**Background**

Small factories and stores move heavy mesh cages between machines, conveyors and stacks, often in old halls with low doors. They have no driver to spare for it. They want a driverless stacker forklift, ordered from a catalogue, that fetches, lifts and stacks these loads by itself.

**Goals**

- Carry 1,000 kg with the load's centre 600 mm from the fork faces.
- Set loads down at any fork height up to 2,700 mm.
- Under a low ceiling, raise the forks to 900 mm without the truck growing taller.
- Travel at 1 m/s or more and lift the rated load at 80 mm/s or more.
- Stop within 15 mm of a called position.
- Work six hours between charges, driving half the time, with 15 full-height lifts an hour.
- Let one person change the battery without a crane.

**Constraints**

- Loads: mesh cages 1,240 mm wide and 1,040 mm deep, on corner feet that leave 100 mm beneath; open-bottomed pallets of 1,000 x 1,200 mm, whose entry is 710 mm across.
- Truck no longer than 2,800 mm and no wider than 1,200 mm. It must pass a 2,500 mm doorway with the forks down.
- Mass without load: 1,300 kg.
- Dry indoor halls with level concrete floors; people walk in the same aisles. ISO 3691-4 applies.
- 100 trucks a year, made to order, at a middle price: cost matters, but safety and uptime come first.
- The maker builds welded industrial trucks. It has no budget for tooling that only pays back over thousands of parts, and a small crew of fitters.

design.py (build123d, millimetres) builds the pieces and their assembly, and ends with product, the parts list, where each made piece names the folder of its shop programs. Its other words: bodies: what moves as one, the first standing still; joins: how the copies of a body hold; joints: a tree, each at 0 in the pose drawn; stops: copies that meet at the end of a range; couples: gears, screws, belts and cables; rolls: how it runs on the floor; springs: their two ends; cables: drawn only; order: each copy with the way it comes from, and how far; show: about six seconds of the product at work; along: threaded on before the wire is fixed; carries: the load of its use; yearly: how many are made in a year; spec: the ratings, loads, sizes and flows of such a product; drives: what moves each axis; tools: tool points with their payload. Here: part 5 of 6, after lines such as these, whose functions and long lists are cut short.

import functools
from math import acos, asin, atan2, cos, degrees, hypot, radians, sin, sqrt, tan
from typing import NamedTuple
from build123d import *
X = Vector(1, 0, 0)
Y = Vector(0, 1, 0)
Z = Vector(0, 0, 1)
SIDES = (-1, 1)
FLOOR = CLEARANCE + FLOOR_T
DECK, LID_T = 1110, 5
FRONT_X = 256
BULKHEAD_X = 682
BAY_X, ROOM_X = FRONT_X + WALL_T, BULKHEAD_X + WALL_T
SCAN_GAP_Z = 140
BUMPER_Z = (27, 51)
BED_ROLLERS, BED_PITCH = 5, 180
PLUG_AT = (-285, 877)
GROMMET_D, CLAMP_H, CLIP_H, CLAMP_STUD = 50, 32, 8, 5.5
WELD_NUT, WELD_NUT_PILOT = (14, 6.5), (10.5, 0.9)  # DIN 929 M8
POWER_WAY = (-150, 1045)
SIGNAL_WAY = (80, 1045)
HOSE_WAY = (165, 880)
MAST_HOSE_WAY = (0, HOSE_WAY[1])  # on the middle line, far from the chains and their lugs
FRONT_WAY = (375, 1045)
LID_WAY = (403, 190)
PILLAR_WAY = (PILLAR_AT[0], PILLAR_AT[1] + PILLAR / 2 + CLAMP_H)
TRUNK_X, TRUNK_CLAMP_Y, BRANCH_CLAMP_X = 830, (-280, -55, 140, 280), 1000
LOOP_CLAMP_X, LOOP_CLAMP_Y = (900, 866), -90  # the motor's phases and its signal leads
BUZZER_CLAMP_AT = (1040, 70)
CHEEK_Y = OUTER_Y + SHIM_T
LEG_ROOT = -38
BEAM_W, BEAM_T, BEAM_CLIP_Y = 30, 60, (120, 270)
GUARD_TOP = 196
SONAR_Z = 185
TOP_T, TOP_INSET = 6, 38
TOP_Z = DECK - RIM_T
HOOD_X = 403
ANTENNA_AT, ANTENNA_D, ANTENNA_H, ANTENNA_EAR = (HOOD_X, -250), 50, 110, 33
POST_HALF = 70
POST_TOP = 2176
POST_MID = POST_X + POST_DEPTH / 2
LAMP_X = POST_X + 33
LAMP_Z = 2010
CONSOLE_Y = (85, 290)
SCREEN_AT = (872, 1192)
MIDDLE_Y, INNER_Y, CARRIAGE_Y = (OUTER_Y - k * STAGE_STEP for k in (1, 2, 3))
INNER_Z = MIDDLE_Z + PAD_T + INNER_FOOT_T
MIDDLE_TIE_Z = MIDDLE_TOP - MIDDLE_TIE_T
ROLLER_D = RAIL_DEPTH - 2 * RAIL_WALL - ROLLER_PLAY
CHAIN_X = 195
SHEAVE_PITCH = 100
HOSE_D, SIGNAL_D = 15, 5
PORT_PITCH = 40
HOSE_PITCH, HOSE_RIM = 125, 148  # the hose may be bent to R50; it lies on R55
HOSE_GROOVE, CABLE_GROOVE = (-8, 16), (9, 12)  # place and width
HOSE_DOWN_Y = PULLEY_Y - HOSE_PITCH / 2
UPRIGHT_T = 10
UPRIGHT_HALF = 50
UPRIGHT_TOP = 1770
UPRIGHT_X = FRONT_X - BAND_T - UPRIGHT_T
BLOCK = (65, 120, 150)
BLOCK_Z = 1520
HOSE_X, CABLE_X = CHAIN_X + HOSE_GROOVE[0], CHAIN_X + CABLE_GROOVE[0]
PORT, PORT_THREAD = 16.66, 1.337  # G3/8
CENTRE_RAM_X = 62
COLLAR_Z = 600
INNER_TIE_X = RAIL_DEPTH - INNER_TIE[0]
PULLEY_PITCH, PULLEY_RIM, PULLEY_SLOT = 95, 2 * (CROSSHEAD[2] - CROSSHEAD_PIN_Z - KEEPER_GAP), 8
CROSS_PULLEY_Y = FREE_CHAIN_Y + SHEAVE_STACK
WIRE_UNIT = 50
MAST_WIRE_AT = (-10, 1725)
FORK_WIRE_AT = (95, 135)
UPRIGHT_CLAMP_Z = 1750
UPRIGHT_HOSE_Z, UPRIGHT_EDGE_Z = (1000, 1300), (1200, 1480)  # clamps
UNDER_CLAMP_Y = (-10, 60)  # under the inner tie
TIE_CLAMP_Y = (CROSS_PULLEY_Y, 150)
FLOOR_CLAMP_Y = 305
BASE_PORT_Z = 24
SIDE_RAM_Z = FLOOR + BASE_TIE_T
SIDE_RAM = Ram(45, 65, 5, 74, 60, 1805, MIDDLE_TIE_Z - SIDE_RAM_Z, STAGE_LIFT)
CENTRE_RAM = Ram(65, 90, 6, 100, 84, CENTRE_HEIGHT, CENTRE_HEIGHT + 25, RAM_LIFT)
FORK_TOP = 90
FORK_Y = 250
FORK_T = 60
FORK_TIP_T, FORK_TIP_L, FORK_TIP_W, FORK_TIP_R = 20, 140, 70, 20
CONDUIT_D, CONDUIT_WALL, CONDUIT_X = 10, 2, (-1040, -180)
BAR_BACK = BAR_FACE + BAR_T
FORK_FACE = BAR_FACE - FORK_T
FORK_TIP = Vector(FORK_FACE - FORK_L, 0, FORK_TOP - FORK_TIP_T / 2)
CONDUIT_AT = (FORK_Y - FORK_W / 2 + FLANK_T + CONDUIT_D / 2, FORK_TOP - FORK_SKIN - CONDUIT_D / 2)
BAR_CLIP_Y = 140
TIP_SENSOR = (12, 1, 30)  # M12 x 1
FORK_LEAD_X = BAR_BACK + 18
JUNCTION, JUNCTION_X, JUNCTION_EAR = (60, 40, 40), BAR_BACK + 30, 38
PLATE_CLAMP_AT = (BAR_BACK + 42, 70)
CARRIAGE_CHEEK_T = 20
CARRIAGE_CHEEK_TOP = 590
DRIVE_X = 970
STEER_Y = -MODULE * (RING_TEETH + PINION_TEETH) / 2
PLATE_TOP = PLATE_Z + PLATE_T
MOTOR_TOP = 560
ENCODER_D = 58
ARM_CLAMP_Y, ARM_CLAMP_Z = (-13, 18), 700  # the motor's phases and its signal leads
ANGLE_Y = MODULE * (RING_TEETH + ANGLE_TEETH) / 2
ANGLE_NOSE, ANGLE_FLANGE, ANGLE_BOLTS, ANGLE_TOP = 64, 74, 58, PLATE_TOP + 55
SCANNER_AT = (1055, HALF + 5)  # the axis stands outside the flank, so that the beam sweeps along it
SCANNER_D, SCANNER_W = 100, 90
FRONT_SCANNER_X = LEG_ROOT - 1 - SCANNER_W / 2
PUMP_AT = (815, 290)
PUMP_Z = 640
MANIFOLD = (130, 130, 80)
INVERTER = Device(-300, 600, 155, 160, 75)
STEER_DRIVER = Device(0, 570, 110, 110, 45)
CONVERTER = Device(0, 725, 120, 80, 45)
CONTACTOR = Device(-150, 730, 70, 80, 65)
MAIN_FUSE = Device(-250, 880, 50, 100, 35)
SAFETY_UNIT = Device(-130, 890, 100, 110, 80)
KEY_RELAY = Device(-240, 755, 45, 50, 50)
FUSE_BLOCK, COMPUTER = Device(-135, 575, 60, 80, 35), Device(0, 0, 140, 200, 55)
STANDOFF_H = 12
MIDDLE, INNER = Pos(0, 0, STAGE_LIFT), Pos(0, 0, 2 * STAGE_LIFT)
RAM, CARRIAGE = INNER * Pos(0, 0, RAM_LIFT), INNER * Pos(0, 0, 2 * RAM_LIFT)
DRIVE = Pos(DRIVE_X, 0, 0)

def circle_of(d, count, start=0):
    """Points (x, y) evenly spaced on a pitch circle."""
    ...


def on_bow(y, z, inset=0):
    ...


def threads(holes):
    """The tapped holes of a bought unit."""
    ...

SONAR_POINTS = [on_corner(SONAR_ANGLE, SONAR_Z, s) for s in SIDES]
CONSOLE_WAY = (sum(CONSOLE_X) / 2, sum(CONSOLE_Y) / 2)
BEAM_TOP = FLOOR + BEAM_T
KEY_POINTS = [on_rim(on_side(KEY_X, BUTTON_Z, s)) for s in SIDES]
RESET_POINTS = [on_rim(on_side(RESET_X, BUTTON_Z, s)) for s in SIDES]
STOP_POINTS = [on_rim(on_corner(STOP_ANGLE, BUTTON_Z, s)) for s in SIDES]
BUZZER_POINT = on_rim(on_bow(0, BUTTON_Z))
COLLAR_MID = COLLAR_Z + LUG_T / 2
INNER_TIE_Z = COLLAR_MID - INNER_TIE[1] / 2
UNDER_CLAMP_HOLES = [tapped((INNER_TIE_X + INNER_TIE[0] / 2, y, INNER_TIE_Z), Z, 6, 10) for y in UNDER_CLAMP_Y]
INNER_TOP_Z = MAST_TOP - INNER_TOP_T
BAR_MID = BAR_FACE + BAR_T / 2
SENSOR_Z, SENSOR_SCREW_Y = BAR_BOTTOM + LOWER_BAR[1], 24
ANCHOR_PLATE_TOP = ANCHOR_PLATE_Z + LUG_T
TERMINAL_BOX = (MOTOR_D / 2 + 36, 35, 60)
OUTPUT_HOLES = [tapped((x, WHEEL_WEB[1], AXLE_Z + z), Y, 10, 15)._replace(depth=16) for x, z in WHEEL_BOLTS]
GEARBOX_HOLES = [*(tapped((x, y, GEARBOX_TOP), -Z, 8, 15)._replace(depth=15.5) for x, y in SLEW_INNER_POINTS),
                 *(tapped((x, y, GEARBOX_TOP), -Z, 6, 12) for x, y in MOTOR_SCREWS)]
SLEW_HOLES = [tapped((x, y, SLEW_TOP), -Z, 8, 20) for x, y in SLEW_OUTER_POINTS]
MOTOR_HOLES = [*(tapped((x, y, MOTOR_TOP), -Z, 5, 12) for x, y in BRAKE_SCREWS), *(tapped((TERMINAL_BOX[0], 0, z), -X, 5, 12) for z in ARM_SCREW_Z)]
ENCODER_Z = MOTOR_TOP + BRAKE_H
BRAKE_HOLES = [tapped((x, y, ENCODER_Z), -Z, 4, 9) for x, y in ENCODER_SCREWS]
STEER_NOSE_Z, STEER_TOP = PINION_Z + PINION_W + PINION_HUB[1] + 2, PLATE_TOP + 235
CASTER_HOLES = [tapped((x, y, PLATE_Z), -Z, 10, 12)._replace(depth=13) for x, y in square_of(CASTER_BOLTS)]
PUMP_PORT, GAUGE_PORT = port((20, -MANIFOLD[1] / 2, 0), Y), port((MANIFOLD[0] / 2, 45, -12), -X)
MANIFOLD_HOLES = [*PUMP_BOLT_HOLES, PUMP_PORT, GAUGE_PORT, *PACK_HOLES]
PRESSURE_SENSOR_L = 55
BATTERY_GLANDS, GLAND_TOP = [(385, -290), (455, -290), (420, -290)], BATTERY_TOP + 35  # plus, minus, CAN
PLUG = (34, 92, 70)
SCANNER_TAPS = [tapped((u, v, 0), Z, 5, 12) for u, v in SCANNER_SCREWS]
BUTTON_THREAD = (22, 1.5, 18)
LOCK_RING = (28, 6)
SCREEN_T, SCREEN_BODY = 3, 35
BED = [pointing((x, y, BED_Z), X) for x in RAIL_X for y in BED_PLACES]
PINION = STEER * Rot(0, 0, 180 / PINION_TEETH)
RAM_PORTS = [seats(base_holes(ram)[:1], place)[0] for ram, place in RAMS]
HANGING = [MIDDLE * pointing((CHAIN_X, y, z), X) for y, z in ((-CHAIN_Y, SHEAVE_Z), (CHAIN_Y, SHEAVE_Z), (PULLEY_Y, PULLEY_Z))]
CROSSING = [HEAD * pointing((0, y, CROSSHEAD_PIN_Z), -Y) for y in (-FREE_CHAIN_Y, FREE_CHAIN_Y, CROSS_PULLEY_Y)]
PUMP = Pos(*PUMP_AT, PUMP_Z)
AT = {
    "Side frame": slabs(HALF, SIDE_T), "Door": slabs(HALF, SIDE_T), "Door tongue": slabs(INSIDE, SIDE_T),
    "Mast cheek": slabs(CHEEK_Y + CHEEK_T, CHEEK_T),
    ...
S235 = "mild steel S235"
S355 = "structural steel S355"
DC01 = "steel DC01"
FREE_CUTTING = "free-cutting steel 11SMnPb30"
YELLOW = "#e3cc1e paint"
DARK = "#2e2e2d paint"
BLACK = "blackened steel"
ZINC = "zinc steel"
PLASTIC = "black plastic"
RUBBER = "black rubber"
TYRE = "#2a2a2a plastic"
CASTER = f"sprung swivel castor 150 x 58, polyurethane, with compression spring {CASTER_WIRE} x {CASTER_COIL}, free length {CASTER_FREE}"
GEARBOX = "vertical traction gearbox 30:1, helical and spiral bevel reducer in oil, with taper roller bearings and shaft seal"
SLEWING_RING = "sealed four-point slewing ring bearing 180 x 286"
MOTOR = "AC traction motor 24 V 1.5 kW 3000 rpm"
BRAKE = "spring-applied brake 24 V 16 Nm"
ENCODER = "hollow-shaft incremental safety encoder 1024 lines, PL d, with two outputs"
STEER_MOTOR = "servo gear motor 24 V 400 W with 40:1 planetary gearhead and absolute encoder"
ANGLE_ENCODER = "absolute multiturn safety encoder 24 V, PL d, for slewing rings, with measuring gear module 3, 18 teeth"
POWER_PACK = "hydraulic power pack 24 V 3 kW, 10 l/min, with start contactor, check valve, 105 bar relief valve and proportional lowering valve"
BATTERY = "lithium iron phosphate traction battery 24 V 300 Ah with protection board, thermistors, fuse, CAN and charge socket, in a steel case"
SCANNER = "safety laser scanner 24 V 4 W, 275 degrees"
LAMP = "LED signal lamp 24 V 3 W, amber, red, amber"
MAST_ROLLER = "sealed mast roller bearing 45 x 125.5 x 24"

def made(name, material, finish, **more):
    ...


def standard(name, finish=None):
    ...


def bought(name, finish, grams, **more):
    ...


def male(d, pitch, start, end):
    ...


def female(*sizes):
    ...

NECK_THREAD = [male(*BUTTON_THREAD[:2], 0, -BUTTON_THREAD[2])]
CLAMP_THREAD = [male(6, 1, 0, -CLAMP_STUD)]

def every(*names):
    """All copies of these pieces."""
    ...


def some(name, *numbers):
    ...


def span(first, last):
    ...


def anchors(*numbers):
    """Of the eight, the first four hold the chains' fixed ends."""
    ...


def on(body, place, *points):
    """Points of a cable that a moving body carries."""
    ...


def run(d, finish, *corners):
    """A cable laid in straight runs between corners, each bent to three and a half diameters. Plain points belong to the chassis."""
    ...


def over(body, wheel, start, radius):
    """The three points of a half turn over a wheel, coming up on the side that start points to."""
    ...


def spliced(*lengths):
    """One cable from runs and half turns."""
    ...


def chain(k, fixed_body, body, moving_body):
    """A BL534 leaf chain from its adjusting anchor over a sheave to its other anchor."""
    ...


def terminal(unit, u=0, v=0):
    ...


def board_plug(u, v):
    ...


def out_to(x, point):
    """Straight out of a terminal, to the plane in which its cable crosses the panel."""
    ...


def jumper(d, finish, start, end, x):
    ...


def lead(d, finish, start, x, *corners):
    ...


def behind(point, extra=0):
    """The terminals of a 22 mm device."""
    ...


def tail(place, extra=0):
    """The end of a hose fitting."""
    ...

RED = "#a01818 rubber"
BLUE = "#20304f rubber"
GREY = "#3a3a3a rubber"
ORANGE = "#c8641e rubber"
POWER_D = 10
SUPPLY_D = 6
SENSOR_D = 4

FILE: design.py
PLUG_X, POST_WAY = BAY_X + PLUG[0] / 2, Vector(POST_MID, 0, 0)
# Each of the board's five sockets is of another family, so that no plug fits another's place.
BOARD_SOCKETS = {"supply": (-42, -36), "stop": (-42, 36), "coils": (38, 37), "signals": (34, -36), "CAN": (-14, -36)}
SOCKET_LEADS = {"supply": ["supply"], "stop": ["stop A", "stop B"], "coils": ["contactor", "brake", "valve", "pump"], "signals": ["lamps", "buzzer"],
                "CAN": ["CAN"]}
PLUGS = {name: board_plug(u + SIGNAL_D * (k - (len(SOCKET_LEADS[socket]) - 1) / 2), v)
         for socket, (u, v) in BOARD_SOCKETS.items() for k, name in enumerate(SOCKET_LEADS[socket])}
PUMP_SWITCH = PUMP.position + Vector(105, 0, 185)
WALL_HOSE_X, UPRIGHT_HOSE_X = FRONT_X - CLAMP_H, UPRIGHT_X - CLAMP_H
RAM_HOSE_Y = -135
PHASE_PITCH = 22
RISER_X, CARRIAGE_CABLE = INNER_TIE_X - CLAMP_H, (CENTRE_RAM_X - PULLEY_PITCH / 2, ANCHOR_PLATE_TOP + CLAMP_H)
TRUNK_Z = TOP_Z - TOP_T - CLAMP_H
STRANDS = [(0, 0), *circle_of(11, 6), *circle_of(22, 12)]  # the places of the leads in a harness


def signal(*corners):
    return run(SIGNAL_D, GREY, *corners)


def safety_input(k):
    """The safety controller's terminals lie in four rows of five."""
    return terminal(SAFETY_UNIT, 10 * (k % 5) - 24, 40 - 20 * (k // 5))


def trunk(start, k, y):
    """Out of a terminal, up to the top plate, and in its clamps along the panel to y."""
    x, z = TRUNK_X + STRANDS[k][0], TRUNK_Z + STRANDS[k][1]
    return [start, out_to(x, start), (x, start.Y, z), (x, y, z)]


def down_pillar(start, k, s, z):
    """From the trunk back to a pillar, and in its clamps down to z."""
    x, y = PILLAR_WAY[0] + STRANDS[k][1], s * (PILLAR_WAY[1] - STRANDS[k][0])
    return [*trunk(start, k, y), (x, y, TRUNK_Z + STRANDS[k][1]), (x, y, z)]


def in_bay(k, *xs):
    """Points in line with the signal grommets and the clamps between them."""
    return [(x, SIGNAL_WAY[0] + STRANDS[k][0], SIGNAL_WAY[1] + STRANDS[k][1]) for x in xs]


def into_bay(start, k, x):
    return [*trunk(start, k, SIGNAL_WAY[0] + STRANDS[k][0]), *in_bay(k, ROOM_X + 50, x)]


def steering_loop(bundle, k, start, *rest):
    """Lead k of the motor's three phases (bundle 0) or three signal leads (1): from a clamp under the top plate it hangs free
    down the steering axis to a clamp on the cable arm."""
    d, finish = ((POWER_D, ORANGE), (SIGNAL_D, GREY))[bundle]
    u, v = circle_of(1.5 * d, 3)[k]
    x, y, z, side = LOOP_CLAMP_X[bundle] + u, LOOP_CLAMP_Y, TRUNK_Z + v, ARM_CLAMP_Y[bundle] + v
    foot = (TERMINAL_BOX[0] - CLAMP_H + u, side)
    return lead(d, finish, start, x, (x, y - 70 - v, 900), (x, y - 70 - v, z), (x, y + 45, z), (DRIVE_X + u, side, 990), (DRIVE_X + u, side, 880),
                *on("drive unit", DRIVE, (*foot, 780), (*foot, ARM_CLAMP_Z - 25), *rest))


def up_the_mast(start, k):
    """Lead k of three: through the bay and up the outer mast, in the clamps on the upright's edge."""
    (u, v), strand, turn = circle_of(1.2 * SIGNAL_D, 3)[k], 12 + k, UPRIGHT_X - SIGNAL_D * k
    x, y = UPRIGHT_X + UPRIGHT_T / 2 + u, UPRIGHT_HALF + CLAMP_H - v
    return [*into_bay(start, strand, turn), (turn, SIGNAL_WAY[0] + STRANDS[strand][0], DECK), (x, y, UPRIGHT_EDGE_Z[0] - 30),
            (x, y, BLOCK_Z + BLOCK[2] + 10)]


def mast_cable(start, k, shift, riser_y, top):
    """Over the hose pulley and straight down to the twin clamp; below it the cable turns in under the inner tie, and rises in front of it."""
    x, under, low, z = CABLE_X + shift, UNDER_CLAMP_HOLES[0].at.X + shift, INNER_TIE_Z - 80 - shift, INNER_TIE_Z - CLAMP_H
    return spliced(signal(*up_the_mast(start, k), (x, PORT_PITCH, UPRIGHT_CLAMP_Z - 25), (x, PORT_PITCH, UPRIGHT_TOP + 20)),
                   over("middle stage", HANGING[2] * Pos(0, 0, x - CHAIN_X), Y, HOSE_PITCH / 2),
                   signal(*on("inner stage", INNER, (x, HOSE_DOWN_Y, COLLAR_MID + 20), (x, HOSE_DOWN_Y, low), (under, HOSE_DOWN_Y, low),
                              (under, UNDER_CLAMP_Y[0] - 25, z), (under, riser_y, z), (RISER_X, riser_y, z), (RISER_X, riser_y, top))))


def hose_down(k):
    """From the valve block's fitting, down through the clamps on the upright."""
    y = k * PORT_PITCH
    return [tail(AT["Hose fitting"][1 + k]), tail(AT["Hose fitting"][1 + k], 40), (UPRIGHT_HOSE_X, y, UPRIGHT_HOSE_Z[1] + 60)]


def fork_lead(s):
    """From the tip, through the conduit, up inside the shank and over the lower bar to the junction box."""
    y, z, over_bar, end = s * CONDUIT_AT[0], CONDUIT_AT[1], SENSOR_Z + CLIP_H, ANCHOR_PLATE_TOP + 25
    tip, shank = FORK_TIP + Y * s * FORK_Y, FORK_FACE + FORK_T / 2
    return run(SENSOR_D, GREY, *on("carriage", CARRIAGE, tip + X * (TIP_SENSOR[2] + 1), tip + X * (FORK_TIP_L + 15), (CONDUIT_X[0] - 25, y, z),
                                   (shank, y, z), (shank, y, over_bar), (shank + 12, y + s * 16, over_bar), (BAR_MID, y + s * 16, over_bar),
                                   (BAR_MID, s * (BAR_CLIP_Y - 25), over_bar), (FORK_LEAD_X, s * (BAR_CLIP_Y - 45), over_bar),
                                   (FORK_LEAD_X, s * (JUNCTION[0] / 2 + 25), end), (FORK_LEAD_X, s * JUNCTION[0] / 2, end)))


# Supply: battery 24 V, 300 Ah, with its own 400 A fuse -> battery plug -> 250 A main fuse -> line contactor; 35 mm2 cable.
#   24 V power, behind the contactor: inverter (82 A rated, 200 A peak) -> traction motor, by three fine-stranded leads of 35 mm2;
#     start contactor -> pump motor (160 A); 40 A fuse -> steering driver -> steering motor (20 A rated, 46 A peak).
#   24 V control, behind the main fuse: 20 A fuse -> key relay, which the two key switches' first contacts in series pull in. It feeds the
#     drivers' key inputs (their logic, and the precharge of their capacitors before the contactor closes) and the converter (12 A)
#     -> safety controller, computer, interface board, scanners, sensors, laser, screen.
#     Each key's second contact goes to the safety controller. Key off: it calls a braked stop at once, stops the lift, opens both stop
#     channels and tells the computer over CAN to shut down; the relay drops 30 s later, and nothing then draws current.
#   5 V, made on the interface board (0.1 A): its processor and CAN transceiver; a TVS array guards the bus at its socket.
# Outputs of the interface board: line contactor, brake, lowering valve, pump contactor, lamps, buzzer.
#   The first four share one keyed plug, and take their plus through both stop channels in series, each a relay contact of the safety
#   controller on a cable of its own. The lowering valve's current (0.75 A at most) is pulsed, measured at a shunt and regulated.
#   Each of the four has a blocking diode, so that brake and contactors drop at once when a stop channel opens, without the processor.
# Inputs of the safety controller, two channels each: stop buttons, three scanners, bumper edge, traction encoder, absolute steering sensor;
#   also the keys, the contactor's mirror contact, reset buttons, sonars, pressure sensor, draw-wire encoders, load sensor and fork-tip sensors.
#   The corner scanners watch the drive end and both flanks; their fields follow the speed and the steering sensor's angle.
#   A stop button, the bumper or a fault opens both channels: the contactors drop, the valve shuts and the brake closes until a reset.
#   A scanner or fork-tip sensor calls a braked stop, then safe torque off; the truck goes on when the field has been free for 2 s.
#   It holds the truck to 0.3 m/s while a load hides the front scanner, and with the forks above the free lift.
#   Laden, the truck travels with the forks at 300 mm, so that this scanner sees out beneath the cage; all fields are then 120 mm wider a side.
#   The draw-wire encoders end a laden lift at 2,800 mm; the model stands at the mast's full reach.
#   The pressure sensor stops a lift at 110 % of the rated load, and stops lowering when the forks land and the chains go slack.
# Traction encoder's second output -> inverter; steering encoder -> steering driver; laser, screen and antenna -> computer.
#   CAN runs from the computer to the safety controller, inverter, steering driver, board and battery, which reports its charge;
#   the same cables take both channels of safe torque off to the drivers. The battery is charged at its own socket.
CABLES = [
    *(chain(k, "chassis", "middle stage", "inner stage") for k in (0, 1)), *(chain(k, "inner stage", "ram", "carriage") for k in (2, 3)),
    # thermoplastic hoses DN8, SAE 100R18, 210 bar: pump to valve block, to each side cylinder, and over the pulley to the centre cylinder
    run(HOSE_D, RUBBER, *hose_down(0), (UPRIGHT_HOSE_X, *MAST_HOSE_WAY), (BAY_X + 150, *MAST_HOSE_WAY), (BULKHEAD_X - 150, *HOSE_WAY),
        (PUMP_AT[0] - 20, *HOSE_WAY), (PUMP_AT[0] + 20, HOSE_WAY[0] - 25, HOSE_WAY[1] - 110), tail(AT["Hose fitting"][4], 55),
        tail(AT["Hose fitting"][4])),
    *(run(HOSE_D, RUBBER, *hose_down(s), (UPRIGHT_HOSE_X, s * PORT_PITCH, 840), (WALL_HOSE_X, s * PORT_PITCH, 720),
          (WALL_HOSE_X, s * PORT_PITCH, 300), (UPRIGHT_X, s * PORT_PITCH, SIDE_RAM_Z + BASE_PORT_Z), tail(RAM_PORTS[k], 90), tail(RAM_PORTS[k]))
      for k, s in enumerate(SIDES)),
    spliced(run(HOSE_D, RUBBER, tail(AT["Hose fitting"][3]), tail(AT["Hose fitting"][3], 60)),
            over("middle stage", HANGING[2] * Pos(0, 0, HOSE_GROOVE[0]), Y, HOSE_PITCH / 2),
            run(HOSE_D, RUBBER, *on("inner stage", INNER, (HOSE_X, HOSE_DOWN_Y, COLLAR_MID + 20), (HOSE_X, HOSE_DOWN_Y, INNER_TIE_Z - 10),
                                    (CENTRE_RAM_X, RAM_HOSE_Y, INNER_TIE_Z - 100), (CENTRE_RAM_X, RAM_HOSE_Y, INNER_Z + BASE_PORT_Z)),
                ("inner stage", tail(RAM_PORTS[2])))),
    # battery to plug, and plug to fuse and inverter; the battery's CAN lead takes the plug's auxiliary contacts
    *(run(d, finish, (*gland, GLAND_TOP), (*gland, PLUG_AT[1] + 12 * k), (gland[0], -420 - 6 * k, PLUG_AT[1] + 12 * k),
          (PLUG_X, -420 - 6 * k, PLUG_AT[1] + 12 * k), (PLUG_X, PLUG_AT[0] - PLUG[1], PLUG_AT[1] + 12 * k))
      for gland, k, d, finish in zip(BATTERY_GLANDS, (-1, 1, 0), (POWER_D, POWER_D, SIGNAL_D), (RUBBER, RUBBER, GREY))),
    *(run(d, finish, (PLUG_X, PLUG_AT[0] + PLUG[1], PLUG_AT[1] + 12 * k), (PLUG_X, POWER_WAY[0] - 8 * k, PLUG_AT[1] + 12 * k),
          (PLUG_X, POWER_WAY[0] - 8 * k, POWER_WAY[1]), (x, POWER_WAY[0] - 8 * k, POWER_WAY[1]), out_to(x, end), end)
      for d, finish, k, x, end in ((POWER_D, RED, 1, 800, terminal(MAIN_FUSE, 0, 30)), (POWER_D, RUBBER, -1, 870, terminal(INVERTER, 58, -50)),
                                   (SIGNAL_D, GREY, 0, 812, terminal(INVERTER, 45, 70)))),
    # power on the panel, and to the three motors
    jumper(POWER_D, RED, terminal(MAIN_FUSE, 0, -30), terminal(CONTACTOR, -18, 22), 810),
    jumper(POWER_D, RED, terminal(CONTACTOR, -18, -22), terminal(INVERTER, 58, 40), 825),
    lead(POWER_D, RED, terminal(CONTACTOR, 18, -22), 850, (850, 100, 760), (980, 190, PUMP_SWITCH.Z + 15), PUMP_SWITCH + Vector(60, 0, 15),
         PUMP_SWITCH + Z * 15),
    lead(POWER_D, RUBBER, terminal(INVERTER, 39, -62), 880, (880, 100, 720), (995, 190, PUMP_SWITCH.Z - 15), PUMP_SWITCH + Vector(75, 0, -15),
         PUMP_SWITCH - Z * 15),
    jumper(SUPPLY_D, RED, terminal(CONTACTOR, 18, 0), terminal(FUSE_BLOCK, 15, 28), 800),
    jumper(SUPPLY_D, RED, terminal(FUSE_BLOCK, 15, -28), terminal(STEER_DRIVER, -40, 35), 785),
    jumper(SUPPLY_D, RUBBER, terminal(INVERTER, 58, -20), terminal(STEER_DRIVER, -40, 10), 810),
    *(steering_loop(0, k, terminal(INVERTER, -68, 32 + shift), (85, shift, 600), (85, shift, MOTOR_TOP - 10))
      for k, shift in enumerate((PHASE_PITCH, 0, -PHASE_PITCH))),
    *(steering_loop(1, k, start, (63, y, ENCODER_Z + 20), (ENCODER_D / 2 - 3, y, ENCODER_Z + 20))
      for k, start, y in ((2, terminal(INVERTER, 0, 65), 0), (0, safety_input(19), 12))),
    steering_loop(1, 1, PLUGS["brake"], (40, 28, 645), (40, 28, ENCODER_Z)),
    lead(8, ORANGE, terminal(STEER_DRIVER, -20, -35), 830, (830, STEER_Y, PLATE_TOP + 150), (DRIVE_X - 30, STEER_Y, PLATE_TOP + 150)),
    lead(SIGNAL_D, GREY, terminal(STEER_DRIVER, 0, -20), 845, (845, STEER_Y, STEER_TOP - 15), (DRIVE_X - 28, STEER_Y, STEER_TOP - 15)),
    # control supply, stop circuit and CAN
    jumper(SUPPLY_D, RED, terminal(MAIN_FUSE, 12, -10), terminal(FUSE_BLOCK, -15, 28), 835),
    jumper(SUPPLY_D, RED, terminal(FUSE_BLOCK, -15, -28), terminal(KEY_RELAY, -12, -15), 845),
    jumper(SUPPLY_D, RED, terminal(KEY_RELAY, 12, -15), terminal(CONVERTER, -51, 20), 820),
    jumper(SIGNAL_D, RED, terminal(KEY_RELAY, 12, 0), terminal(INVERTER, -20, 70), 800),
    jumper(SIGNAL_D, RED, terminal(KEY_RELAY, 0, -15), terminal(STEER_DRIVER, -40, -15), 865),
    jumper(SIGNAL_D, RUBBER, terminal(KEY_RELAY, -12, 0), terminal(INVERTER, 58, 22), 812),
    jumper(SUPPLY_D, RUBBER, terminal(INVERTER, 58, 5), terminal(CONVERTER, -51, -20), 840),
    jumper(SUPPLY_D, BLUE, terminal(CONVERTER, -17, 28), PLUGS["supply"], 780),
    jumper(SUPPLY_D, BLUE, terminal(CONVERTER, -34, 28), terminal(SAFETY_UNIT, 35, -45), 815),
    jumper(SIGNAL_D, GREY, terminal(SAFETY_UNIT, 40, 40), PLUGS["stop A"], 805),
    jumper(SIGNAL_D, GREY, terminal(SAFETY_UNIT, 40, 0), PLUGS["stop B"], 805),
    jumper(SIGNAL_D, GREY, PLUGS["contactor"], terminal(CONTACTOR, 18, 25), 825),
    jumper(SIGNAL_D, GREY, terminal(CONTACTOR, 0, 32), terminal(SAFETY_UNIT, -15, -45), 805),
    jumper(SIGNAL_D, GREY, PLUGS["CAN"], terminal(STEER_DRIVER, 18, 40), 790),
    jumper(SIGNAL_D, GREY, terminal(STEER_DRIVER, 37, 0), terminal(INVERTER, 19, 0), 855),
    jumper(SIGNAL_D, GREY, terminal(SAFETY_UNIT, -40, -45), terminal(INVERTER, 25, 65), 865),
    # the power pack's valve, contactor and pressure sensor, and the steering sensor
    signal(*down_pillar(PLUGS["valve"], 7, 1, PUMP_Z), (1010, PUMP_AT[1], PUMP_Z), PUMP.position + X * (MANIFOLD[0] / 2 + 60)),
    signal(*trunk(PLUGS["pump"], 8, PUMP_AT[1] - 60), (PUMP_SWITCH.X - 20, PUMP_AT[1], 980), PUMP_SWITCH + Vector(-20, 0, 35)),
    signal(*down_pillar(safety_input(0), 9, 1, PUMP_Z + GAUGE_PORT.at.Z), PUMP.position + GAUGE_PORT.at + X * 130,
           PUMP.position + GAUGE_PORT.at + X * PRESSURE_SENSOR_L),
    signal(*down_pillar(safety_input(1), 10, 1, 430), (DRIVE_X, ANGLE_Y, 430), (DRIVE_X, ANGLE_Y, ANGLE_TOP)),
    # computer under the hood: CAN, supply, the screen, the navigation laser and the antenna
    signal(*into_bay(safety_input(2), 18, 490), (HOOD_X + 8, LID_WAY[1] - 10, SIGNAL_WAY[1] - 5), (HOOD_X + 8, LID_WAY[1] - 10, 1135),
           (HOOD_X + 8, COMPUTER.height / 2, 1135)),
    lead(SUPPLY_D, BLUE, terminal(CONVERTER, 51, 20), 800, *in_bay(7, 800, 500), (HOOD_X + 8, LID_WAY[1], SIGNAL_WAY[1]),
         (HOOD_X + 8, LID_WAY[1], 1150), (HOOD_X + 35, COMPUTER.height / 2 + 40, 1150), (HOOD_X + 35, COMPUTER.height / 2, 1150)),
    *(signal((HOOD_X - 35, COMPUTER.height / 2, 1145 - 8 * k), (HOOD_X - 35, COMPUTER.height / 2 + 40, 1145 - 8 * k),
             (HOOD_X - 8, LID_WAY[1] - 8 * k, 1145 - 8 * k), (HOOD_X - 8, LID_WAY[1] - 8 * k, 1050), *in_bay(8 + k, 480, 770), *rest)
      for k, rest in enumerate(([(*CONSOLE_WAY, 1030), (*CONSOLE_WAY, SCREEN_AT[1]), (CONSOLE_WAY[0], CONSOLE_Y[1] - SCREEN_BODY, SCREEN_AT[1])],
                                [POST_WAY + Vector(6, 0, 1040), POST_WAY + Vector(6, 0, POST_TOP)]))),
    signal((ANTENNA_AT[0], ANTENNA_AT[1] + ANTENNA_D / 2, DECK + 12), (HOOD_X, ANTENNA_AT[1] + 60, DECK + 12),
           (HOOD_X + 35, -COMPUTER.height / 2 - 40, DECK + 25), (HOOD_X + 35, -COMPUTER.height / 2, DECK + 25)),
    # lamps and buzzer
    *(lead(SIGNAL_D, GREY, PLUGS["lamps"] + Z * 2.5 * s, 870, POST_WAY + Vector(-6, 10 * s, 1010), POST_WAY + Vector(-6, 10 * s, LAMP_Z - 100),
           (LAMP_X, 10 * s, LAMP_Z), (LAMP_X, s * POST_HALF, LAMP_Z)) for s in SIDES),
    signal(*trunk(PLUGS["buzzer"], 11, BUZZER_CLAMP_AT[1]), (BUZZER_CLAMP_AT[0] - 60, BUZZER_CLAMP_AT[1], TRUNK_Z),
           (BUZZER_CLAMP_AT[0] + 40, BUZZER_CLAMP_AT[1], TRUNK_Z), behind(BUZZER_POINT, 50), behind(BUZZER_POINT)),
    # key switches, reset buttons and stop buttons
    *(signal(*trunk(safety_input(1 + 2 * k + i) if k else terminal(KEY_RELAY, 6 * s + 10, 16), 4 + k, s * (TRUNK_CLAMP_Y[-1] + 45 - 10 * k)),
             behind(points[i], 40), behind(points[i]))
      for k, points in enumerate((KEY_POINTS, RESET_POINTS, STOP_POINTS)) for i, s in enumerate(SIDES)),
    # the keys' second contacts
    *(signal(*trunk(safety_input(17 + i), 15, s * (TRUNK_CLAMP_Y[-1] + 55)), behind(KEY_POINTS[i], 40) + X * 6, behind(KEY_POINTS[i]) + X * 6)
      for i, s in enumerate(SIDES)),
    # the corner scanners, the sonars and the bumper edge, down the pillars and through the drive plate
    *(signal(*down_pillar(safety_input(7 + 2 * k + i), 1 + k, s, 270 - 15 * k), *rest)
      for i, s in enumerate(SIDES) for k, rest in enumerate((
          [(SCANNER_AT[0], s * (FLOOR_CLAMP_Y - 30), 170), (SCANNER_AT[0], s * (FLOOR_CLAMP_Y - 30), FLOOR + CLAMP_H),
           (SCANNER_AT[0], s * (SCANNER_AT[1] - SCANNER_W / 2), FLOOR + CLAMP_H)],
          [behind(SONAR_POINTS[i], 40), behind(SONAR_POINTS[i])],
          [on_bow(s * 200, 120, 30)[0], on_bow(s * 200, 85, -4)[0], on_bow(s * 200, BUMPER_Z[1], -4)[0]])[:2 + i])),
    # the front scanner: down the front wall, over the cheek's toe and along the leg beam
    signal(*into_bay(safety_input(13), 0, 320), (320, *FRONT_WAY), (FRONT_X - CLIP_H - 16, *FRONT_WAY), (FRONT_X - CLIP_H, FRONT_WAY[0], 950),
           (FRONT_X - CLIP_H, FRONT_WAY[0], GUARD_TOP + 14), (LEG_ROOT + BEAM_W / 2, FRONT_WAY[0], GUARD_TOP + 14),
           *((LEG_ROOT + BEAM_W / 2, y, z) for y, z in ((CHEEK_Y - 22, GUARD_TOP + 14), (CHEEK_Y - 22, BEAM_TOP + CLIP_H), (95, BEAM_TOP + CLIP_H))),
           (LEG_ROOT - 12, 95, BEAM_TOP + CLIP_H), (LEG_ROOT - 12, 95, FLOOR + 25), (FRONT_SCANNER_X, 80, FLOOR + 25),
           (FRONT_SCANNER_X, SCANNER_D / 2, FLOOR + 25)),
    # height encoders with their wires
    signal(*up_the_mast(safety_input(14), 1), (UPRIGHT_X - 11, UPRIGHT_HALF + 15, MAST_WIRE_AT[1]),
           (UPRIGHT_X - 11, MAST_WIRE_AT[0] + WIRE_UNIT / 2, MAST_WIRE_AT[1])),
    run(1, "steel", (UPRIGHT_X - 5, MAST_WIRE_AT[0] + 22, MAST_WIRE_AT[1] + WIRE_UNIT / 2),
        *on("middle stage", MIDDLE, (UPRIGHT_X - 5, MAST_WIRE_AT[0] + 22, MIDDLE_TIE_Z))),
    mast_cable(safety_input(15), 0, 3, TIE_CLAMP_Y[1], INNER_TOP_Z - WIRE_UNIT),
    run(1, "steel", *on("inner stage", INNER, (FORK_WIRE_AT[0] - 15, FORK_WIRE_AT[1] + 22, INNER_TOP_Z - WIRE_UNIT)),
        *on("carriage", CARRIAGE, (FORK_WIRE_AT[0] - 15, CARRIAGE_Y - CARRIAGE_CHEEK_T + 2, CARRIAGE_CHEEK_TOP))),
    # the carriage's junction box, and from it the load sensor and the sensors in the forks' tips
    spliced(mast_cable(safety_input(16), 2, -3, TIE_CLAMP_Y[0], COLLAR_Z + 60),
            over("ram", CROSSING[2], X, PULLEY_PITCH / 2),
            signal(*on("carriage", CARRIAGE, (CARRIAGE_CABLE[0], CROSS_PULLEY_Y, CARRIAGE_CABLE[1] + 40),
                       *((x, y, CARRIAGE_CABLE[1]) for x, y in ((CARRIAGE_CABLE[0], CROSS_PULLEY_Y), (PLATE_CLAMP_AT[0], CROSS_PULLEY_Y),
                                                                (PLATE_CLAMP_AT[0], JUNCTION[0] / 2)))))),
    run(SENSOR_D, GREY, *on("carriage", CARRIAGE, (JUNCTION_X, 0, ANCHOR_PLATE_TOP + JUNCTION[2]), (JUNCTION_X, 0, SENSOR_Z + 18),
                            (BAR_BACK - 1.5, 0, SENSOR_Z + 18))),
    *(fork_lead(s) for s in SIDES),
]


# ================================================================ order of assembly
def put(copies, way=None, travel=100, *further):
    """One step: the copies come from that way; further moves lead on outward."""
    if isinstance(copies, str):
        copies = [copies] if copies.startswith("@") or copies[-1].isdigit() else every(copies)
    step = {"put": copies}
    if further:
        return [{**step, "path": [list(way * travel), *(list(move) for move in further)]}]
    return [{**step, "from": list(way), "travel": travel} if way else step]


def axis_of(name, number):
    return AT[name][number - 1].z_axis.direction


def fit(name, travel=60, numbers=None, way=1):
    """Screws and round pieces, each along its own axis; those that come the same way share a step."""
    steps = {}
    for k in numbers or span(1, len(AT[name])):
        steps.setdefault(tuple(round(way * v, 4) + 0 for v in axis_of(name, k)), []).append(f"{name}-{k}")
    return [{"put": copies, "from": list(direction), "travel": travel} for direction, copies in steps.items()]


def sideways(name, travel=100, inward=False):
    """A pair, each from its own side."""
    return [step for k, s in enumerate(SIDES) for step in put(f"{name}-{k + 1}", Y * (-s if inward else s), travel)]


def group(name, *steps):
    return [{"group": name, "steps": [step for some_steps in steps for step in some_steps]}]


def each(make, numbers):
    return [step for k in numbers for step in make(k)]


def rings(k):
    return [f"Bearing inner-{k}", f"Bearing outer-{k}"]


def fit_rollers(numbers):
    def roller(k):
        return put([f"Roller inner-{k}", f"Roller outer-{k}"], axis_of("Roller stub", k), 40)

    return each(roller, numbers) + fit("Roller clip", 15, numbers) + fit("Pad shim", 20, numbers) + fit("Side pad", 20, numbers)


def bogie_steps(k):
    """The axles are pressed into one plate, the rollers slid on, and the other plate pressed over them."""
    both = (2 * k - 1, 2 * k)
    return (group(f"bogie {k}", put(f"Bogie plate-{2 * k - 1}"), put(some("Leg axle", *both), Y, 20), put(some("Leg roller", *both), Y, 90),
                  put(f"Bogie plate-{2 * k}", Y, 20))
            + put(f"@bogie {k}", -Z))


def fork_steps(k):
    flanks = some("Fork flank", 2 * k - 1, 2 * k)
    return (group(f"fork {k}", put(f"Fork-{k}"), put(f"Fork conduit-{k}", -Z), put(flanks, -Z, 520), put(f"Fork tip-{k}", -X))
            + put(f"@fork {k}", -X))


def scanner_steps(k):
    """The scanner is screwed to its shelf, and the shelf slid in under the skirt."""
    screws = span(3 * k - 2, 3 * k)
    return (group(f"scanner {k}", put(f"Scanner shelf-{k}"), put([f"Scanner base-{k}", f"Scanner optics-{k}"], Z),
                  fit("Corner scanner screw", 20, (2 * k - 1, 2 * k)))
            + put(some("Shelf spacer", *screws), X, 300) + put(f"@scanner {k}", X, 300) + put(some("Shelf screw", *screws), Z, 30, X * 300))


def front_wheel_steps(k):
    out = axis_of("Front wheel", k)
    return (group(f"front wheel {k}", put(f"Front wheel-{k}"), put(rings(2 * k - 1), -out, 30), put(f"Inner sleeve-{k}", out, 60),
                  put(rings(2 * k), out, 30))
            + put(f"@front wheel {k}", out, 100))


def sheave_group(k):
    way = axis_of("Sheave", k)
    return group(f"sheave {k}", put(f"Sheave-{k}"), put(rings(2 * k + 3), way, 50), put(rings(2 * k + 4), way, 30),
                 put(f"Spacer-{2 * k - 1}", -way, 20), put(f"Spacer-{2 * k}", way, 20))


def cylinder_group(kind, k):
    """Barrel welded; gland sealed; then the plunger goes in with its guide ring, and the gland is screwed down over it."""
    name, number = f"{kind.lower()} cylinder {k}", 3 if kind == "Centre" else k
    one = lambda piece: f"{kind} {piece}-{k}"
    return (group(f"{name} gland", put(one("gland")), put(one("rod seal"), Z, 30), put(one("wiper"), Z, 20), put(one("gland ring"), -Z, 20))
            + group(f"{name} plunger", put(one("plunger")), put(one("guide"), -Z, 20), put(f"Guide screw-{number}", -Z, 70))
            + group(name, put(one("barrel")), put(one("base"), -Z, 30), put("Collar", -Z, 560) if kind == "Centre" else [], put(one("neck"), Z, 30),
                    put(f"@{name} plunger", Z, 120), put(f"@{name} gland", Z, 1100 if kind == "Side" else 600)))


def fit_anchors(numbers):
    return fit("Anchor lock nut", 20, numbers) + put(anchors(*numbers)[:len(numbers)], Z, 70) + fit("Anchor nut", 30, numbers, -1)


ORDER = [
    # the chassis weldment
    *put("Floor plate"), *put("Mast cheek", Z), *put("Leg beam", Z, 800), *put("Leg", -X, 150), *fit("Wheel axle", 30), *sideways("Wheel guard"),
    *put("Front wall", Z), *put("Battery rail", Z), *put("Bulkhead", Z), *put("Harness bar", Z, 300),
    *fit("Weld nut", 20), *put("Battery guide", -Y, 900), *sideways("Side frame"), *put("Lid cleat", Z, 40), *put("Skirt", X, 600),
    *put("Drive plate", Z, 800), *put("Pillar", Z), *put("Cover hoop", X, 600), *put("Top plate", Z),
    # wheels
    *each(bogie_steps, (1, 2)), *fit("Bogie pin", 110), *fit("Axle set screw", 15), *each(front_wheel_steps, (1, 2)), *fit("Outer sleeve", 30),
    *sideways("Wheel cover", 30), *fit("Wheel cover screw", 40),
    *each(lambda k: put([f"Caster {part}-{k}" for part in ("mount", "spring", "slide", "fork", "wheel")], -Z, 340), (1, 2)),
    *put(some("Caster screw", *span(1, 4)), Z, 160, -Y * 300), *put(some("Caster screw", *span(5, 8)), Z, 160, Y * 300),
    *put("Bed roller", Z, 60), *put(some("Bed pin", *span(1, BED_ROLLERS)), X, 55, Z * 80, -Y * 900),
    *put(some("Bed pin", *span(BED_ROLLERS + 1, len(BED))), -X, 55, Z * 80, -Y * 900),
    *put(some("Stop pad", 1, 2), Z, 20), *fit("Wall grommet", 20, span(1, 5), -1), *fit("Plate grommet", 30, (1, 2), -1),
    # the electrics' panel
    *group("panel", put("Panel"),
           *(put(name, X)
             for name in ("Inverter", "Steering driver", "Converter", "Line contactor", "Main fuse", "Fuse block", "Safety controller", "Key relay")),
           fit("Device screw", 30), fit("Board spacer", 20), put("Interface board", X, 20), fit("Board screw", 20)),
    *fit("Panel spacer", 20), *put("@panel", X, 40, -Y * 600), *fit("Panel screw", 40),
    # drive unit and steering
    *group("drive unit", put(every("Gearbox case", "Gearbox input", "Gearbox layshaft", "Gearbox output")), put("Ring gear", Z, 50),
           put(every("Slewing inner", "Slewing outer"), Z, 50), fit("Gear screw", 80), put("Drive wheel", -Y), fit("Wheel bolt", 60)),
    *put("@drive unit", -Z, 340), *put("Slewing screw", Z, 160, X * 450),
    *put(every("Motor housing", "Motor stator", "Motor rotor"), Z, 230, X * 400), *put("Motor screw", Z, 320, X * 400),
    *put(every("Brake body", "Brake disc"), Z), *fit("Brake screw", 70),
    *put(every("Encoder case", "Encoder disc"), Z, 40), *fit("Encoder screw", 20), *put("Cable arm", X, 30), *fit("Arm screw", 20),
    *fit("Harness clamp", 8, [1]), *fit("Cable clamp", 8, [13]),
    *put(every("Steering sensor", "Sensor gear"), Z, 190, Y * 400), *put(some("Steering screw", *span(5, 8)), Z, 130, Y * 400),
    *group("steering motor", put(every("Steering motor", "Steering shaft")), put("Pinion key", PINION.x_axis.direction, 20), put("Pinion", -Z, 60),
           fit("Pinion set screw", 20)),
    *put("@steering motor", Z, 200, -Y * 400), *put(some("Steering screw", *span(1, 4)), Z, 260, -Y * 400),
    *put("Gear guard", -Z, 210, X * 400), *put("Guard screw", -Z, 240, X * 400),
    # hydraulic pack, scanners and bumper
    *group("tank", put("Oil tank"), put("Tank band", Z, 40)),
    *group("power pack", put(every("Pump manifold", "Pump motor")), fit("Pack screw", 40), put("@tank", -Z, 230), fit("Pressure sensor", 20),
           put("Pump bracket", -X, 40), fit("Pump screw", 30)),
    *put("@power pack", X, 45, Z * 90, Y * 350), *fit("Bracket bolt", 30), *fit("Hose fitting", 25, [5]),
    *fit("Sonar", 60),
    *each(lambda k: put(f"Lock ring-{k}", -axis_of("Lock ring", k), 45, Z * ((FLOOR + SCAN_GAP_Z) / 2 - SONAR_Z), X * 250), (8, 9)),
    *put(some("Cable clamp", 1, 2), Z, 15, X * 300), *each(scanner_steps, (1, 2)),
    *put(["Scanner base-3", "Scanner optics-3"], Z), *fit("Scanner screw", 40),
    *put("Bumper carrier", X, 400), *fit("Bumper screw", 40), *put("Bumper edge", X, 400),
    # the mast
    *group("outer mast", put("Base tie"), put("Outer rail", -X), put("Deck band", X), put("Top band", X), put("Cylinder bracket", X),
           put("Anchor lug", -X), put("Upright", -X)),
    *put("@outer mast", Z, 1200), *put("Mast shim", -X, 170), *fit("Mast bolt", 40), *put("Band bolt", X, 40, -Y * 40, -Z * 200, -Y * 800),
    *fit_anchors((1, 2)), *put("Plate grommet-3", X, 30, -Z * 200, -Y * 600), *put(some("Hose clamp", 1, 2), -Z, 250, -Y * 700),
    *fit("Hose clamp", 15, span(3, 12)), *fit("Cable clip", 15, span(1, 5)),
    *put("Valve block", -X), *fit("Block screw", 40), *fit("Hose fitting", 25, span(1, 4)), *fit("Port plug", 20), *put("Draw wire unit-1", -X),
    *fit("Wire unit screw", 20, (1, 2)), *fit("Cable clamp", 15, span(3, 5)),
    *each(lambda k: cylinder_group("Side", k) + put(f"@side cylinder {k}", Z, 2100), (1, 2)),
    *each(lambda k: put(f"Burst valve-{k}", axis_of("Burst valve", k), 25, Z * 60, -X * 1400), (1, 2)), *fit("Bleed screw", 20, (1, 2)),
    *each(sheave_group, span(1, 4)),

    *group("middle stage", put("Middle foot"), put("Middle rail", Z), fit("Roller stub", 30, span(1, 4)), put("Middle tie", X),
           put("Middle gusset", X), put(every("Hanger", "Pulley hanger"), -Z), fit_rollers(span(1, 4)), put(some("Stop pad", 3, 4), Z, 20),
           put("@sheave 1", -Z, 120), put("@sheave 2", -Z, 120), put("Hose pulley", -Z, 120), fit("Sheave pin"),
           put(some("Circlip", 1, 2, 3), -X, 15)),
    *put("@middle stage", Z, 1100), *fit("Plunger bolt", 80),
    *cylinder_group("Centre", 1),
    *group("inner stage", put("Inner foot"), put("Inner rail", Z), fit("Roller stub", 30, span(5, 8)), put("Inner tie", X), put("Inner top", X),
           fit_rollers(span(5, 8)), put(some("Stop pad", 5, 6), Z, 20), put("@centre cylinder 1", Z, 30, -X * 200), fit("Collar screw", 40),
           fit("Burst valve", 25, [3]), fit("Bleed screw", 20, [3]), fit_anchors((3, 4)), fit("Cable clamp", 15, span(6, 9))),
    *put("@inner stage", Z, 1000), *put(some("Stop block", 1, 2), Z, 100), *fit("Stop screw", 40, span(1, 4)),
    *put("Chain lug", Z, 60, X * 200), *fit("Lug bolt"), *fit_anchors((5, 6)), *fit("Twin clamp", 15),
    *group("carriage", put("Lower bar"), put("Anchor plate", X), sideways("Carriage cheek"), put("Upper bar", -X), put("Carriage post", -X),
           each(fork_steps, (1, 2)), fit("Roller stub", 30, span(9, 12)), fit_rollers(span(9, 12)), fit_anchors((7, 8)),
           put(every("Load sensor", "Junction box"), Z, 40), fit("Sensor screw", 20), fit("Cable clamp", 15, [10]), fit("Cable clip", 15, (6, 7)),
           fit("Tip sensor")),
    *put("@carriage", Z, 1050), *put(some("Stop block", 3, 4), Z, 560), *fit("Stop screw", 40, span(5, 8)),
    *group("crosshead", put("Crosshead"), put("@sheave 3", -Y, 50), put("Cross pin", -Y, 260), put("@sheave 4", Y, 100), put("Pulley", Y, 60),
           put("Spacer-9", Y, 20), put("Circlip-4", Y, 20), put("Chain guard", Z, 20), fit("Chain guard screw", 25)),
    *put("@crosshead", Z, 30, X * 250), *fit("Crosshead set screw", 20), *put("Draw wire unit-2", -Z, 30), *fit("Wire unit screw", 70, (3, 4)),
    *group("backrest", put("Backrest frame"), put("Backrest rail", -X), put("Backrest bar", -X)), *put("@backrest", -X, 120),
    *fit("Backrest bolt", 40),
    # the harness's clamps, battery and doors
    *put(some("Harness clamp", *span(2, 5)), -Z, 250, -Y * 700), *fit("Harness clamp", 15, span(6, len(AT["Harness clamp"]))),
    *fit("Cable clamp", 15, (11, 12)),
    *put("Battery plug", X, 40), *fit("Plug screw"), *put("Battery", -Y, 900), *sideways("Battery stop"),
    *put(some("Battery stop screw", 1, 2), X, 80, -Y * 100), *put(some("Battery stop screw", 3, 4), X, 80, Y * 100),
    *each(lambda k: group(f"door {k}", put(f"Door-{k}"), put(f"Door tongue-{k}", Y * -SIDES[k - 1], 30))
          + put(f"@door {k}", Z, 70, Y * SIDES[k - 1] * 60), (1, 2)), *fit("Door screw", 30),
    # deck, post and covers
    *group("deck lid", put("Deck lid"), put("Hood block", Z, 30), fit("Wall grommet", 20, [6], -1), put(every("Computer", "Antenna"), Z),
           fit("Computer screw", 20), fit("Antenna screw", 20)),
    *put("@deck lid", Z), *fit("Lid screw", 30), *put("Hood", Z, 130), *fit("Hood screw", 20),
    *group("rim", put("Rim"), fit("Key switch"), fit("Reset button"), fit("Stop button"), fit("Buzzer"), fit("Lock ring", 45, span(1, 7), -1)),
    *put("@rim", X, 600), *fit("Rim sleeve", 20), *fit("Rim screw", 20), *fit("Console grommet", 30, way=-1),
    *group("console", put("Console shell"), put("Console foot", Y, 220), put("Console back", -Y), put("Console face", Y), put("Touch screen", Y, 50),
           fit("Screen screw", 20)), *put("@console", Z), *put("Console screw", -Z, 130, Y * 500),
    *group("post", put("Post shell"), put("Post foot", -X, 150), put("Post front", -X), put("Post cap", Z), put("Navigation laser", Z, 30),
           fit("Laser screw", 20),
           each(lambda k: put([f"Lamp base-{k}", f"Red lens-{k}", *some("Amber lens", 2 * k - 1, 2 * k)], axis_of("Lamp base", k), 30), (1, 2)),
           fit("Lamp screw", 20)),
    *put("@post", Z), *put("Post bolt", -Z, 130, X * 400),
    *group("rear cover", put("Rear cover"), sideways("Grip pocket", 100, inward=True)), *put("@rear cover", X, 600), *fit("Cover screw", 20),
    # the load
    *put("Cage", -X, 1100), *each(lambda k: put(f"Carton-{k}", Z, 1100), span(1, 8)),
]


def idlers(travel, **wheels):
    """The angles of wheels that roll along with a travel, each by its diameter; negative if it turns the other way."""
    return {name.replace("_", " "): round(degrees(2 * travel / d), 1) for name, d in wheels.items()}


def rolling(numbers):
    """The load presses a stage's lower rollers on the rear flange and its upper rollers on the front one."""
    return {f"mast_roller_{k}": ROLLER_D if (k - 1) % 4 > 1 else -ROLLER_D for k in numbers}


def mast_at(travel):
    return {"mast lift": travel, **idlers(travel, sheave_1=SHEAVE_PITCH, sheave_2=-SHEAVE_PITCH, pulley_1=-HOSE_PITCH),
            **idlers(-travel, **rolling(span(1, 8)))}


def ram_at(travel):
    return {"free lift": travel, **idlers(travel, sheave_3=SHEAVE_PITCH, sheave_4=SHEAVE_PITCH, pulley_2=PULLEY_PITCH),
            **idlers(-2 * travel, **rolling(span(9, 12)))}


LIFT_PRESSURE, RELIEF_PRESSURE, PROOF_PRESSURE = 10, 10.5, 13  # MPa; the rated load asks 9.4 of the mast lift, with friction
SIDE_AREA, CENTRE_AREA = 2 * 0.785 * SIDE_RAM.rod**2, 0.785 * CENTRE_RAM.rod**2
PAYLOAD, LOAD_CENTRE = 1000, [FORK_FACE - 600, 0, CARRIAGE.position.Z + FORK_TOP]

product = {
    "name": "Driverless high-lift stacker",
    "yearly": 100,
    "pieces": {
        "Floor plate": made("Floor plate", S355, DARK),
        "Side frame": made("Side frame", S235, YELLOW),
        "Front wall": made("Front wall", S235, YELLOW),
        "Bulkhead": made("Bulkhead", S235, YELLOW),
        "Skirt": made("Skirt", S235, YELLOW),
        "Drive plate": made("Drive plate", S355, DARK),
        "Pillar": made("Pillar", S235, YELLOW),
        "Top plate": made("Top plate", S235, YELLOW),
        "Cover hoop": made("Cover hoop", S235, YELLOW),
        "Battery rail": made("Battery rail", S235, YELLOW),
        "Bed roller": bought("steel roller 40 x 41 with two sealed ball bearings, bore 10", ZINC, 330),
        "Bed pin": standard("ISO2338 10x50"),
        "Harness bar": made("Harness bar", S235, YELLOW),
        "Battery guide": made("Battery guide", S235, YELLOW),
        "Weld nut": bought("weld nut DIN 929 M8, unplated", YELLOW, 6, material=S235, threads=[female(8, 1.25, -WELD_NUT_PILOT[1], WELD_NUT[1])]),
        "Lid cleat": made("Lid cleat", S235, YELLOW),
        "Mast cheek": made("Mast cheek", S355, DARK),
        "Leg beam": made("Leg beam", S355, DARK),
        "Leg": made("Leg", S355, DARK),
        "Wheel guard": made("Wheel guard", S235, DARK),
        "Wheel axle": made("Wheel axle", "alloy steel 42CrMo4", "steel"),
        "Leg roller": bought("polyurethane load roller 74 x 70 with sealed bearings, 550 kg", TYRE, 1000),
        "Leg axle": made("Leg axle", "alloy steel 42CrMo4", BLACK),
        "Bogie plate": made("Bogie plate", S355, BLACK),
        "Bogie pin": made("Bogie pin", "alloy steel 42CrMo4", BLACK),
        "Axle set screw": standard("ISO4026 M4x10"),
        "Front wheel": bought("polyurethane wheel 160 x 60 on an iron centre, bored for 6205", TYRE, 4200),
        "Bearing inner": standard("BEARING 6205"),
        "Bearing outer": standard("BEARING 6205"),
        "Inner sleeve": made("Inner sleeve", FREE_CUTTING, ZINC),
        "Outer sleeve": made("Outer sleeve", FREE_CUTTING, ZINC),
        "Wheel cover": made("Wheel cover", S235, DARK),
        "Wheel cover screw": standard("ISO10642 M8x25", BLACK),
        "Caster mount": bought(CASTER, BLACK, 2900, threads=threads(CASTER_HOLES)),
        "Caster slide": bought(CASTER, "steel", 1500),
        "Caster spring": bought(CASTER, BLACK, 500, material="spring steel"),
        "Caster fork": bought(CASTER, BLACK, 2600),
        "Caster wheel": bought(CASTER, TYRE, 2800),
        "Caster screw": standard("ISO4017 M10x25"),
        "Gearbox case": bought(GEARBOX, DARK, 15000, threads=threads(GEARBOX_HOLES)),
        "Gearbox input": bought(GEARBOX, "steel", 150),
        "Gearbox layshaft": bought(GEARBOX, "steel", 1400),
        "Gearbox output": bought(GEARBOX, "steel", 3800, threads=threads(OUTPUT_HOLES)),
        "Drive wheel": bought("polyurethane drive wheel 230 x 70, five holes on 80", TYRE, 6500),
        "Wheel bolt": standard("ISO4762 M10x25"),
        "Ring gear": made("Ring gear", "alloy steel 42CrMo4", BLACK),
        "Slewing inner": bought(SLEWING_RING, "steel", 5000),
        "Slewing outer": bought(SLEWING_RING, "steel", 4800, threads=threads(SLEW_HOLES)),
        "Gear screw": standard("ISO4762 M8x60"),
        "Slewing screw": standard("ISO4762 M8x30"),
        "Motor housing": bought(MOTOR, "aluminium", 4000, threads=threads(MOTOR_HOLES)),
        "Motor stator": bought(MOTOR, "copper", 9000),
        "Motor rotor": bought(MOTOR, "steel", 5000),
        "Motor screw": standard("ISO4762 M6x20"),
        "Brake body": bought(BRAKE, ZINC, 2600, threads=threads(BRAKE_HOLES)),
        "Brake disc": bought(BRAKE, BLACK, 200),
        "Brake screw": standard("ISO4762 M5x60"),
        "Encoder case": bought(ENCODER, PLASTIC, 200),
        "Encoder disc": bought(ENCODER, "steel", 40),
        "Encoder screw": standard("ISO4762 M4x10"),
        "Cable arm": made("Cable arm", S235, DARK),
        "Arm screw": standard("ISO4762 M5x16"),
        "Steering sensor": bought(ANGLE_ENCODER, "aluminium", 700),
        "Sensor gear": bought(ANGLE_ENCODER, PLASTIC, 80),
        "Steering motor": bought(STEER_MOTOR, BLACK, 4300),
        "Steering shaft": bought(STEER_MOTOR, "steel", 500),
        "Steering screw": standard("ISO4762 M6x20"),
        "Pinion": made("Pinion", "alloy steel 42CrMo4", BLACK),
        "Pinion key": bought("parallel key DIN 6885 A 6 x 6 x 32", "steel", 9),
        "Pinion set screw": standard("ISO4026 M6x10"),
        "Gear guard": made("Gear guard", DC01, DARK),
        "Guard screw": standard("ISO4762 M5x10"),
        "Pump bracket": made("Pump bracket", S235, YELLOW),
        "Pump manifold": bought(POWER_PACK, "aluminium", 5500, threads=threads(MANIFOLD_HOLES)),
        "Pump motor": bought(POWER_PACK, BLACK, 14000),
        "Oil tank": bought(POWER_PACK, "#e8e2cf plastic", 1000),
        "Tank band": bought("worm-drive hose clip 100 to 120 x 12", "steel", 60),
        "Pressure sensor": bought("pressure sensor G3/8, 160 bar, 24 V", "steel", 90, threads=[male(PORT, PORT_THREAD, 0, -11)]),
        "Pack screw": standard("ISO4762 M6x25"),
        "Pump screw": standard("ISO4017 M10x20"),
        "Bracket bolt": standard("ISO4762 M8x16"),
        "Panel": made("Panel", "aluminium 5052-H32", "aluminium"),
        "Panel spacer": bought("steel spacer 8.4 x 18 x 8", ZINC, 12),
        "Panel screw": standard("ISO4762 M8x25"),
        "Inverter": bought("AC traction inverter 24 V 200 A with CAN, key input, precharge and safe torque off", "aluminium", 1700),
        "Steering driver": bought("servo driver 24 V, 25 A continuous and 50 A peak, with CAN, key input and safe torque off", BLACK, 600),
        "Converter": bought("isolated DC converter 24 V to 24 V 300 W", "aluminium", 600),
        "Line contactor": bought("DC contactor 24 V 250 A with mirror contact", PLASTIC, 700),
        "Main fuse": bought("fuse holder with 250 A fuse", PLASTIC, 150),
        "Fuse block": bought("fuse holder with a 40 A and a 20 A fuse", PLASTIC, 120),
        "Safety controller": bought("safety controller 24 V, two channels, with speed monitoring", "#f0c000 plastic", 500),
        "Key relay": bought("relay 24 V 30 A with 30 s off-delay", PLASTIC, 120),
        "Device screw": standard("ISO4762 M5x10"),
        "Board spacer": bought("hexagon spacer M3 x 12, male and female", "brass", 2,
                               threads=[male(3, 0.5, 0, -6), female(3, 0.5, STANDOFF_H, STANDOFF_H - 7)]),
        "Interface board": made("Interface board", "FR4", "green plastic"),
        "Board screw": standard("ISO4762 M3x6"),
        "Wall grommet": bought("grommet 50 for a 5 mm wall", RUBBER, 12, material="rubber EPDM"),
        "Plate grommet": bought("grommet 50 for a 15 mm wall", RUBBER, 18, material="rubber EPDM"),
        "Console grommet": bought("grommet 24 for a 10 mm wall", RUBBER, 4, material="rubber EPDM"),
        "Cable clamp": bought("rubber-lined cable clamp, 5 to 12 mm, on an M6 stand-off", BLACK, 20, threads=CLAMP_THREAD),
        "Harness clamp": bought("rubber-lined cable clamp, 15 to 30 mm, on an M6 stand-off", BLACK, 30, threads=CLAMP_THREAD),
        "Hose clamp": bought("rubber-lined cable clamp, 15 mm, on an M6 stand-off", BLACK, 22, threads=CLAMP_THREAD),
        "Twin clamp": bought("rubber-lined twin cable clamp, 15 and 12 mm, on an M6 stand-off", BLACK, 32, threads=CLAMP_THREAD),
        "Cable clip": bought("rubber-lined cable clamp, 5 mm, with an M6 stud", BLACK, 8, threads=CLAMP_THREAD),
        "Scanner base": bought(SCANNER, PLASTIC, 450, threads=threads(SCANNER_TAPS)),
        "Scanner optics": bought(SCANNER, PLASTIC, 220),
        "Scanner screw": standard("ISO10642 M5x20"),
        "Scanner shelf": made("Scanner shelf", S235, DARK),
        "Corner scanner screw": standard("ISO10642 M5x12"),
        "Shelf spacer": bought("steel spacer 8.4 x 18 x 8", BLACK, 12),
        "Shelf screw": standard("ISO4762 M8x25"),
        "Bumper carrier": bought("aluminium carrier rail 10 x 24 for a safety edge, bent to order", "black anodised", 420),
        "Bumper edge": bought("safety contact edge 24 x 24, two channels, clip-in", RUBBER, 700, material="rubber EPDM"),
        "Bumper screw": standard("ISO7380 M5x12", BLACK),
        "Battery": bought(BATTERY, DARK, 195000),
        "Battery stop": made("Battery stop", S235, BLACK),
        "Battery stop screw": standard("ISO4762 M8x70", BLACK),
        "Battery plug": bought("two-pole battery connector 350 A with auxiliary contacts", PLASTIC, 600),
        "Plug screw": standard("ISO4762 M5x40", BLACK),
        "Door": made("Door", S235, YELLOW),
        "Door tongue": made("Door tongue", S235, DARK),
        "Door screw": standard("ISO7380 M6x16", YELLOW),
        "Rear cover": made("Rear cover", DC01, DARK),
        "Grip pocket": made("Grip pocket", "ABS", "#262626 plastic"),
        "Cover screw": standard("ISO7380 M5x10", BLACK),
        "Rim": made("Rim", "ABS", "#e3cc1e plastic"),
        "Rim sleeve": bought("flanged steel spacer sleeve 6.2 x 12 x 4.5", ZINC, 6),
        "Rim screw": standard("ISO7380 M6x12", YELLOW),
        "Deck lid": made("Deck lid", S235, DARK),
        "Lid screw": standard("ISO7380 M6x16", BLACK),
        "Hood block": made("Hood block", S235, DARK),
        "Hood": made("Hood", "ABS", "#454745 plastic"),
        "Hood screw": standard("ISO7380 M5x12", BLACK),
        "Computer": bought("fanless vehicle computer 24 V 40 W with CAN, Ethernet and WLAN", "aluminium", 1800),
        "Computer screw": standard("ISO4762 M5x10"),
        "Antenna": bought("WLAN antenna 2.4 and 5 GHz", PLASTIC, 120),
        "Antenna screw": standard("ISO4762 M4x8"),
        "Key switch": bought("key switch 22 mm, two contacts", PLASTIC, 60, threads=NECK_THREAD),
        "Reset button": bought("push button 22 mm", "#8a2a12 plastic", 35, threads=NECK_THREAD),
        "Stop button": bought("emergency stop button 22 mm, two contacts", "#b5281c plastic", 70, threads=NECK_THREAD),
        "Buzzer": bought("buzzer 22 mm 24 V", PLASTIC, 25, threads=NECK_THREAD),
        "Sonar": bought("ultrasonic sensor M22 24 V", PLASTIC, 80, threads=NECK_THREAD),
        "Lock ring": bought("lock ring M22 x 1.5", PLASTIC, 3, threads=[female(*BUTTON_THREAD[:2], 0, LOCK_RING[1])]),
        "Post shell": made("Post shell", S235, DARK),
        "Post front": made("Post front", S235, DARK),
        "Post foot": made("Post foot", S235, DARK),
        "Post cap": made("Post cap", S235, DARK),
        "Post bolt": standard("ISO4762 M10x20"),
        "Navigation laser": bought("360 degree navigation laser scanner 24 V 8 W", "#2b2b2b plastic", 600),
        "Laser screw": standard("ISO7380 M4x8", BLACK),
        "Lamp base": bought(LAMP, PLASTIC, 120),
        "Amber lens": bought(LAMP, "#d9a514 plastic", 25),
        "Red lens": bought(LAMP, "#a8201a plastic", 35),
        "Lamp screw": standard("ISO7380 M3x8", BLACK),
        "Console shell": made("Console shell", DC01, DARK),
        "Console back": made("Console back", DC01, DARK),
        "Console face": made("Console face", DC01, DARK),
        "Console foot": made("Console foot", S235, DARK),
        "Console screw": standard("ISO4762 M5x16"),
        "Touch screen": bought("touch screen 5.7 inch 24 V 6 W", PLASTIC, 600),
        "Screen screw": standard("ISO7380 M3x6", BLACK),
        "Outer rail": made("Outer rail", S355, DARK),
        "Base tie": made("Base tie", S355, DARK),
        "Deck band": made("Deck band", S355, DARK),
        "Top band": made("Top band", S235, DARK),
        "Cylinder bracket": made("Cylinder bracket", S235, DARK),
        "Anchor lug": made("Anchor lug", S355, DARK),
        "Upright": made("Upright", S235, DARK),
        "Mast shim": made("Mast shim", DC01, BLACK),
        "Mast bolt": standard("ISO4017 M12x30", BLACK),
        "Band bolt": standard("ISO4017 M10x16"),
        "Valve block": made("Valve block", "aluminium 6061-T6", "black anodised"),
        "Block screw": standard("ISO4762 M8x25", BLACK),
        "Hose fitting": bought("hose fitting G3/8 with bonded seal", BLACK, 60, threads=[male(PORT, PORT_THREAD, 0, -11)]),
        "Burst valve": bought("hose-burst valve G3/8 with hose tail", ZINC, 80, threads=[male(PORT, PORT_THREAD, 0, -11)]),
        "Port plug": bought("sealing plug G3/8", BLACK, 25, threads=[male(PORT, PORT_THREAD, 0, -8)]),
        "Middle rail": made("Middle rail", S355, DARK),
        "Middle foot": made("Middle foot", S355, DARK),
        "Middle tie": made("Middle tie", S355, DARK),
        "Middle gusset": made("Middle gusset", S355, DARK),
        "Hanger": made("Hanger", S355, DARK),
        "Pulley hanger": made("Pulley hanger", S355, DARK),
        "Plunger bolt": standard("ISO4017 M16x60", BLACK),
        "Inner rail": made("Inner rail", S355, DARK),
        "Inner foot": made("Inner foot", S355, DARK),
        "Inner tie": made("Inner tie", S355, DARK),
        "Inner top": made("Inner top", S355, DARK),
        "Chain lug": made("Chain lug", S355, DARK),
        "Lug bolt": standard("ISO4762 M12x45", BLACK),
        "Collar screw": standard("ISO10642 M8x30", BLACK),
        "Roller stub": made("Roller stub", S355, "steel"),
        "Roller inner": bought(MAST_ROLLER, "steel", 600),
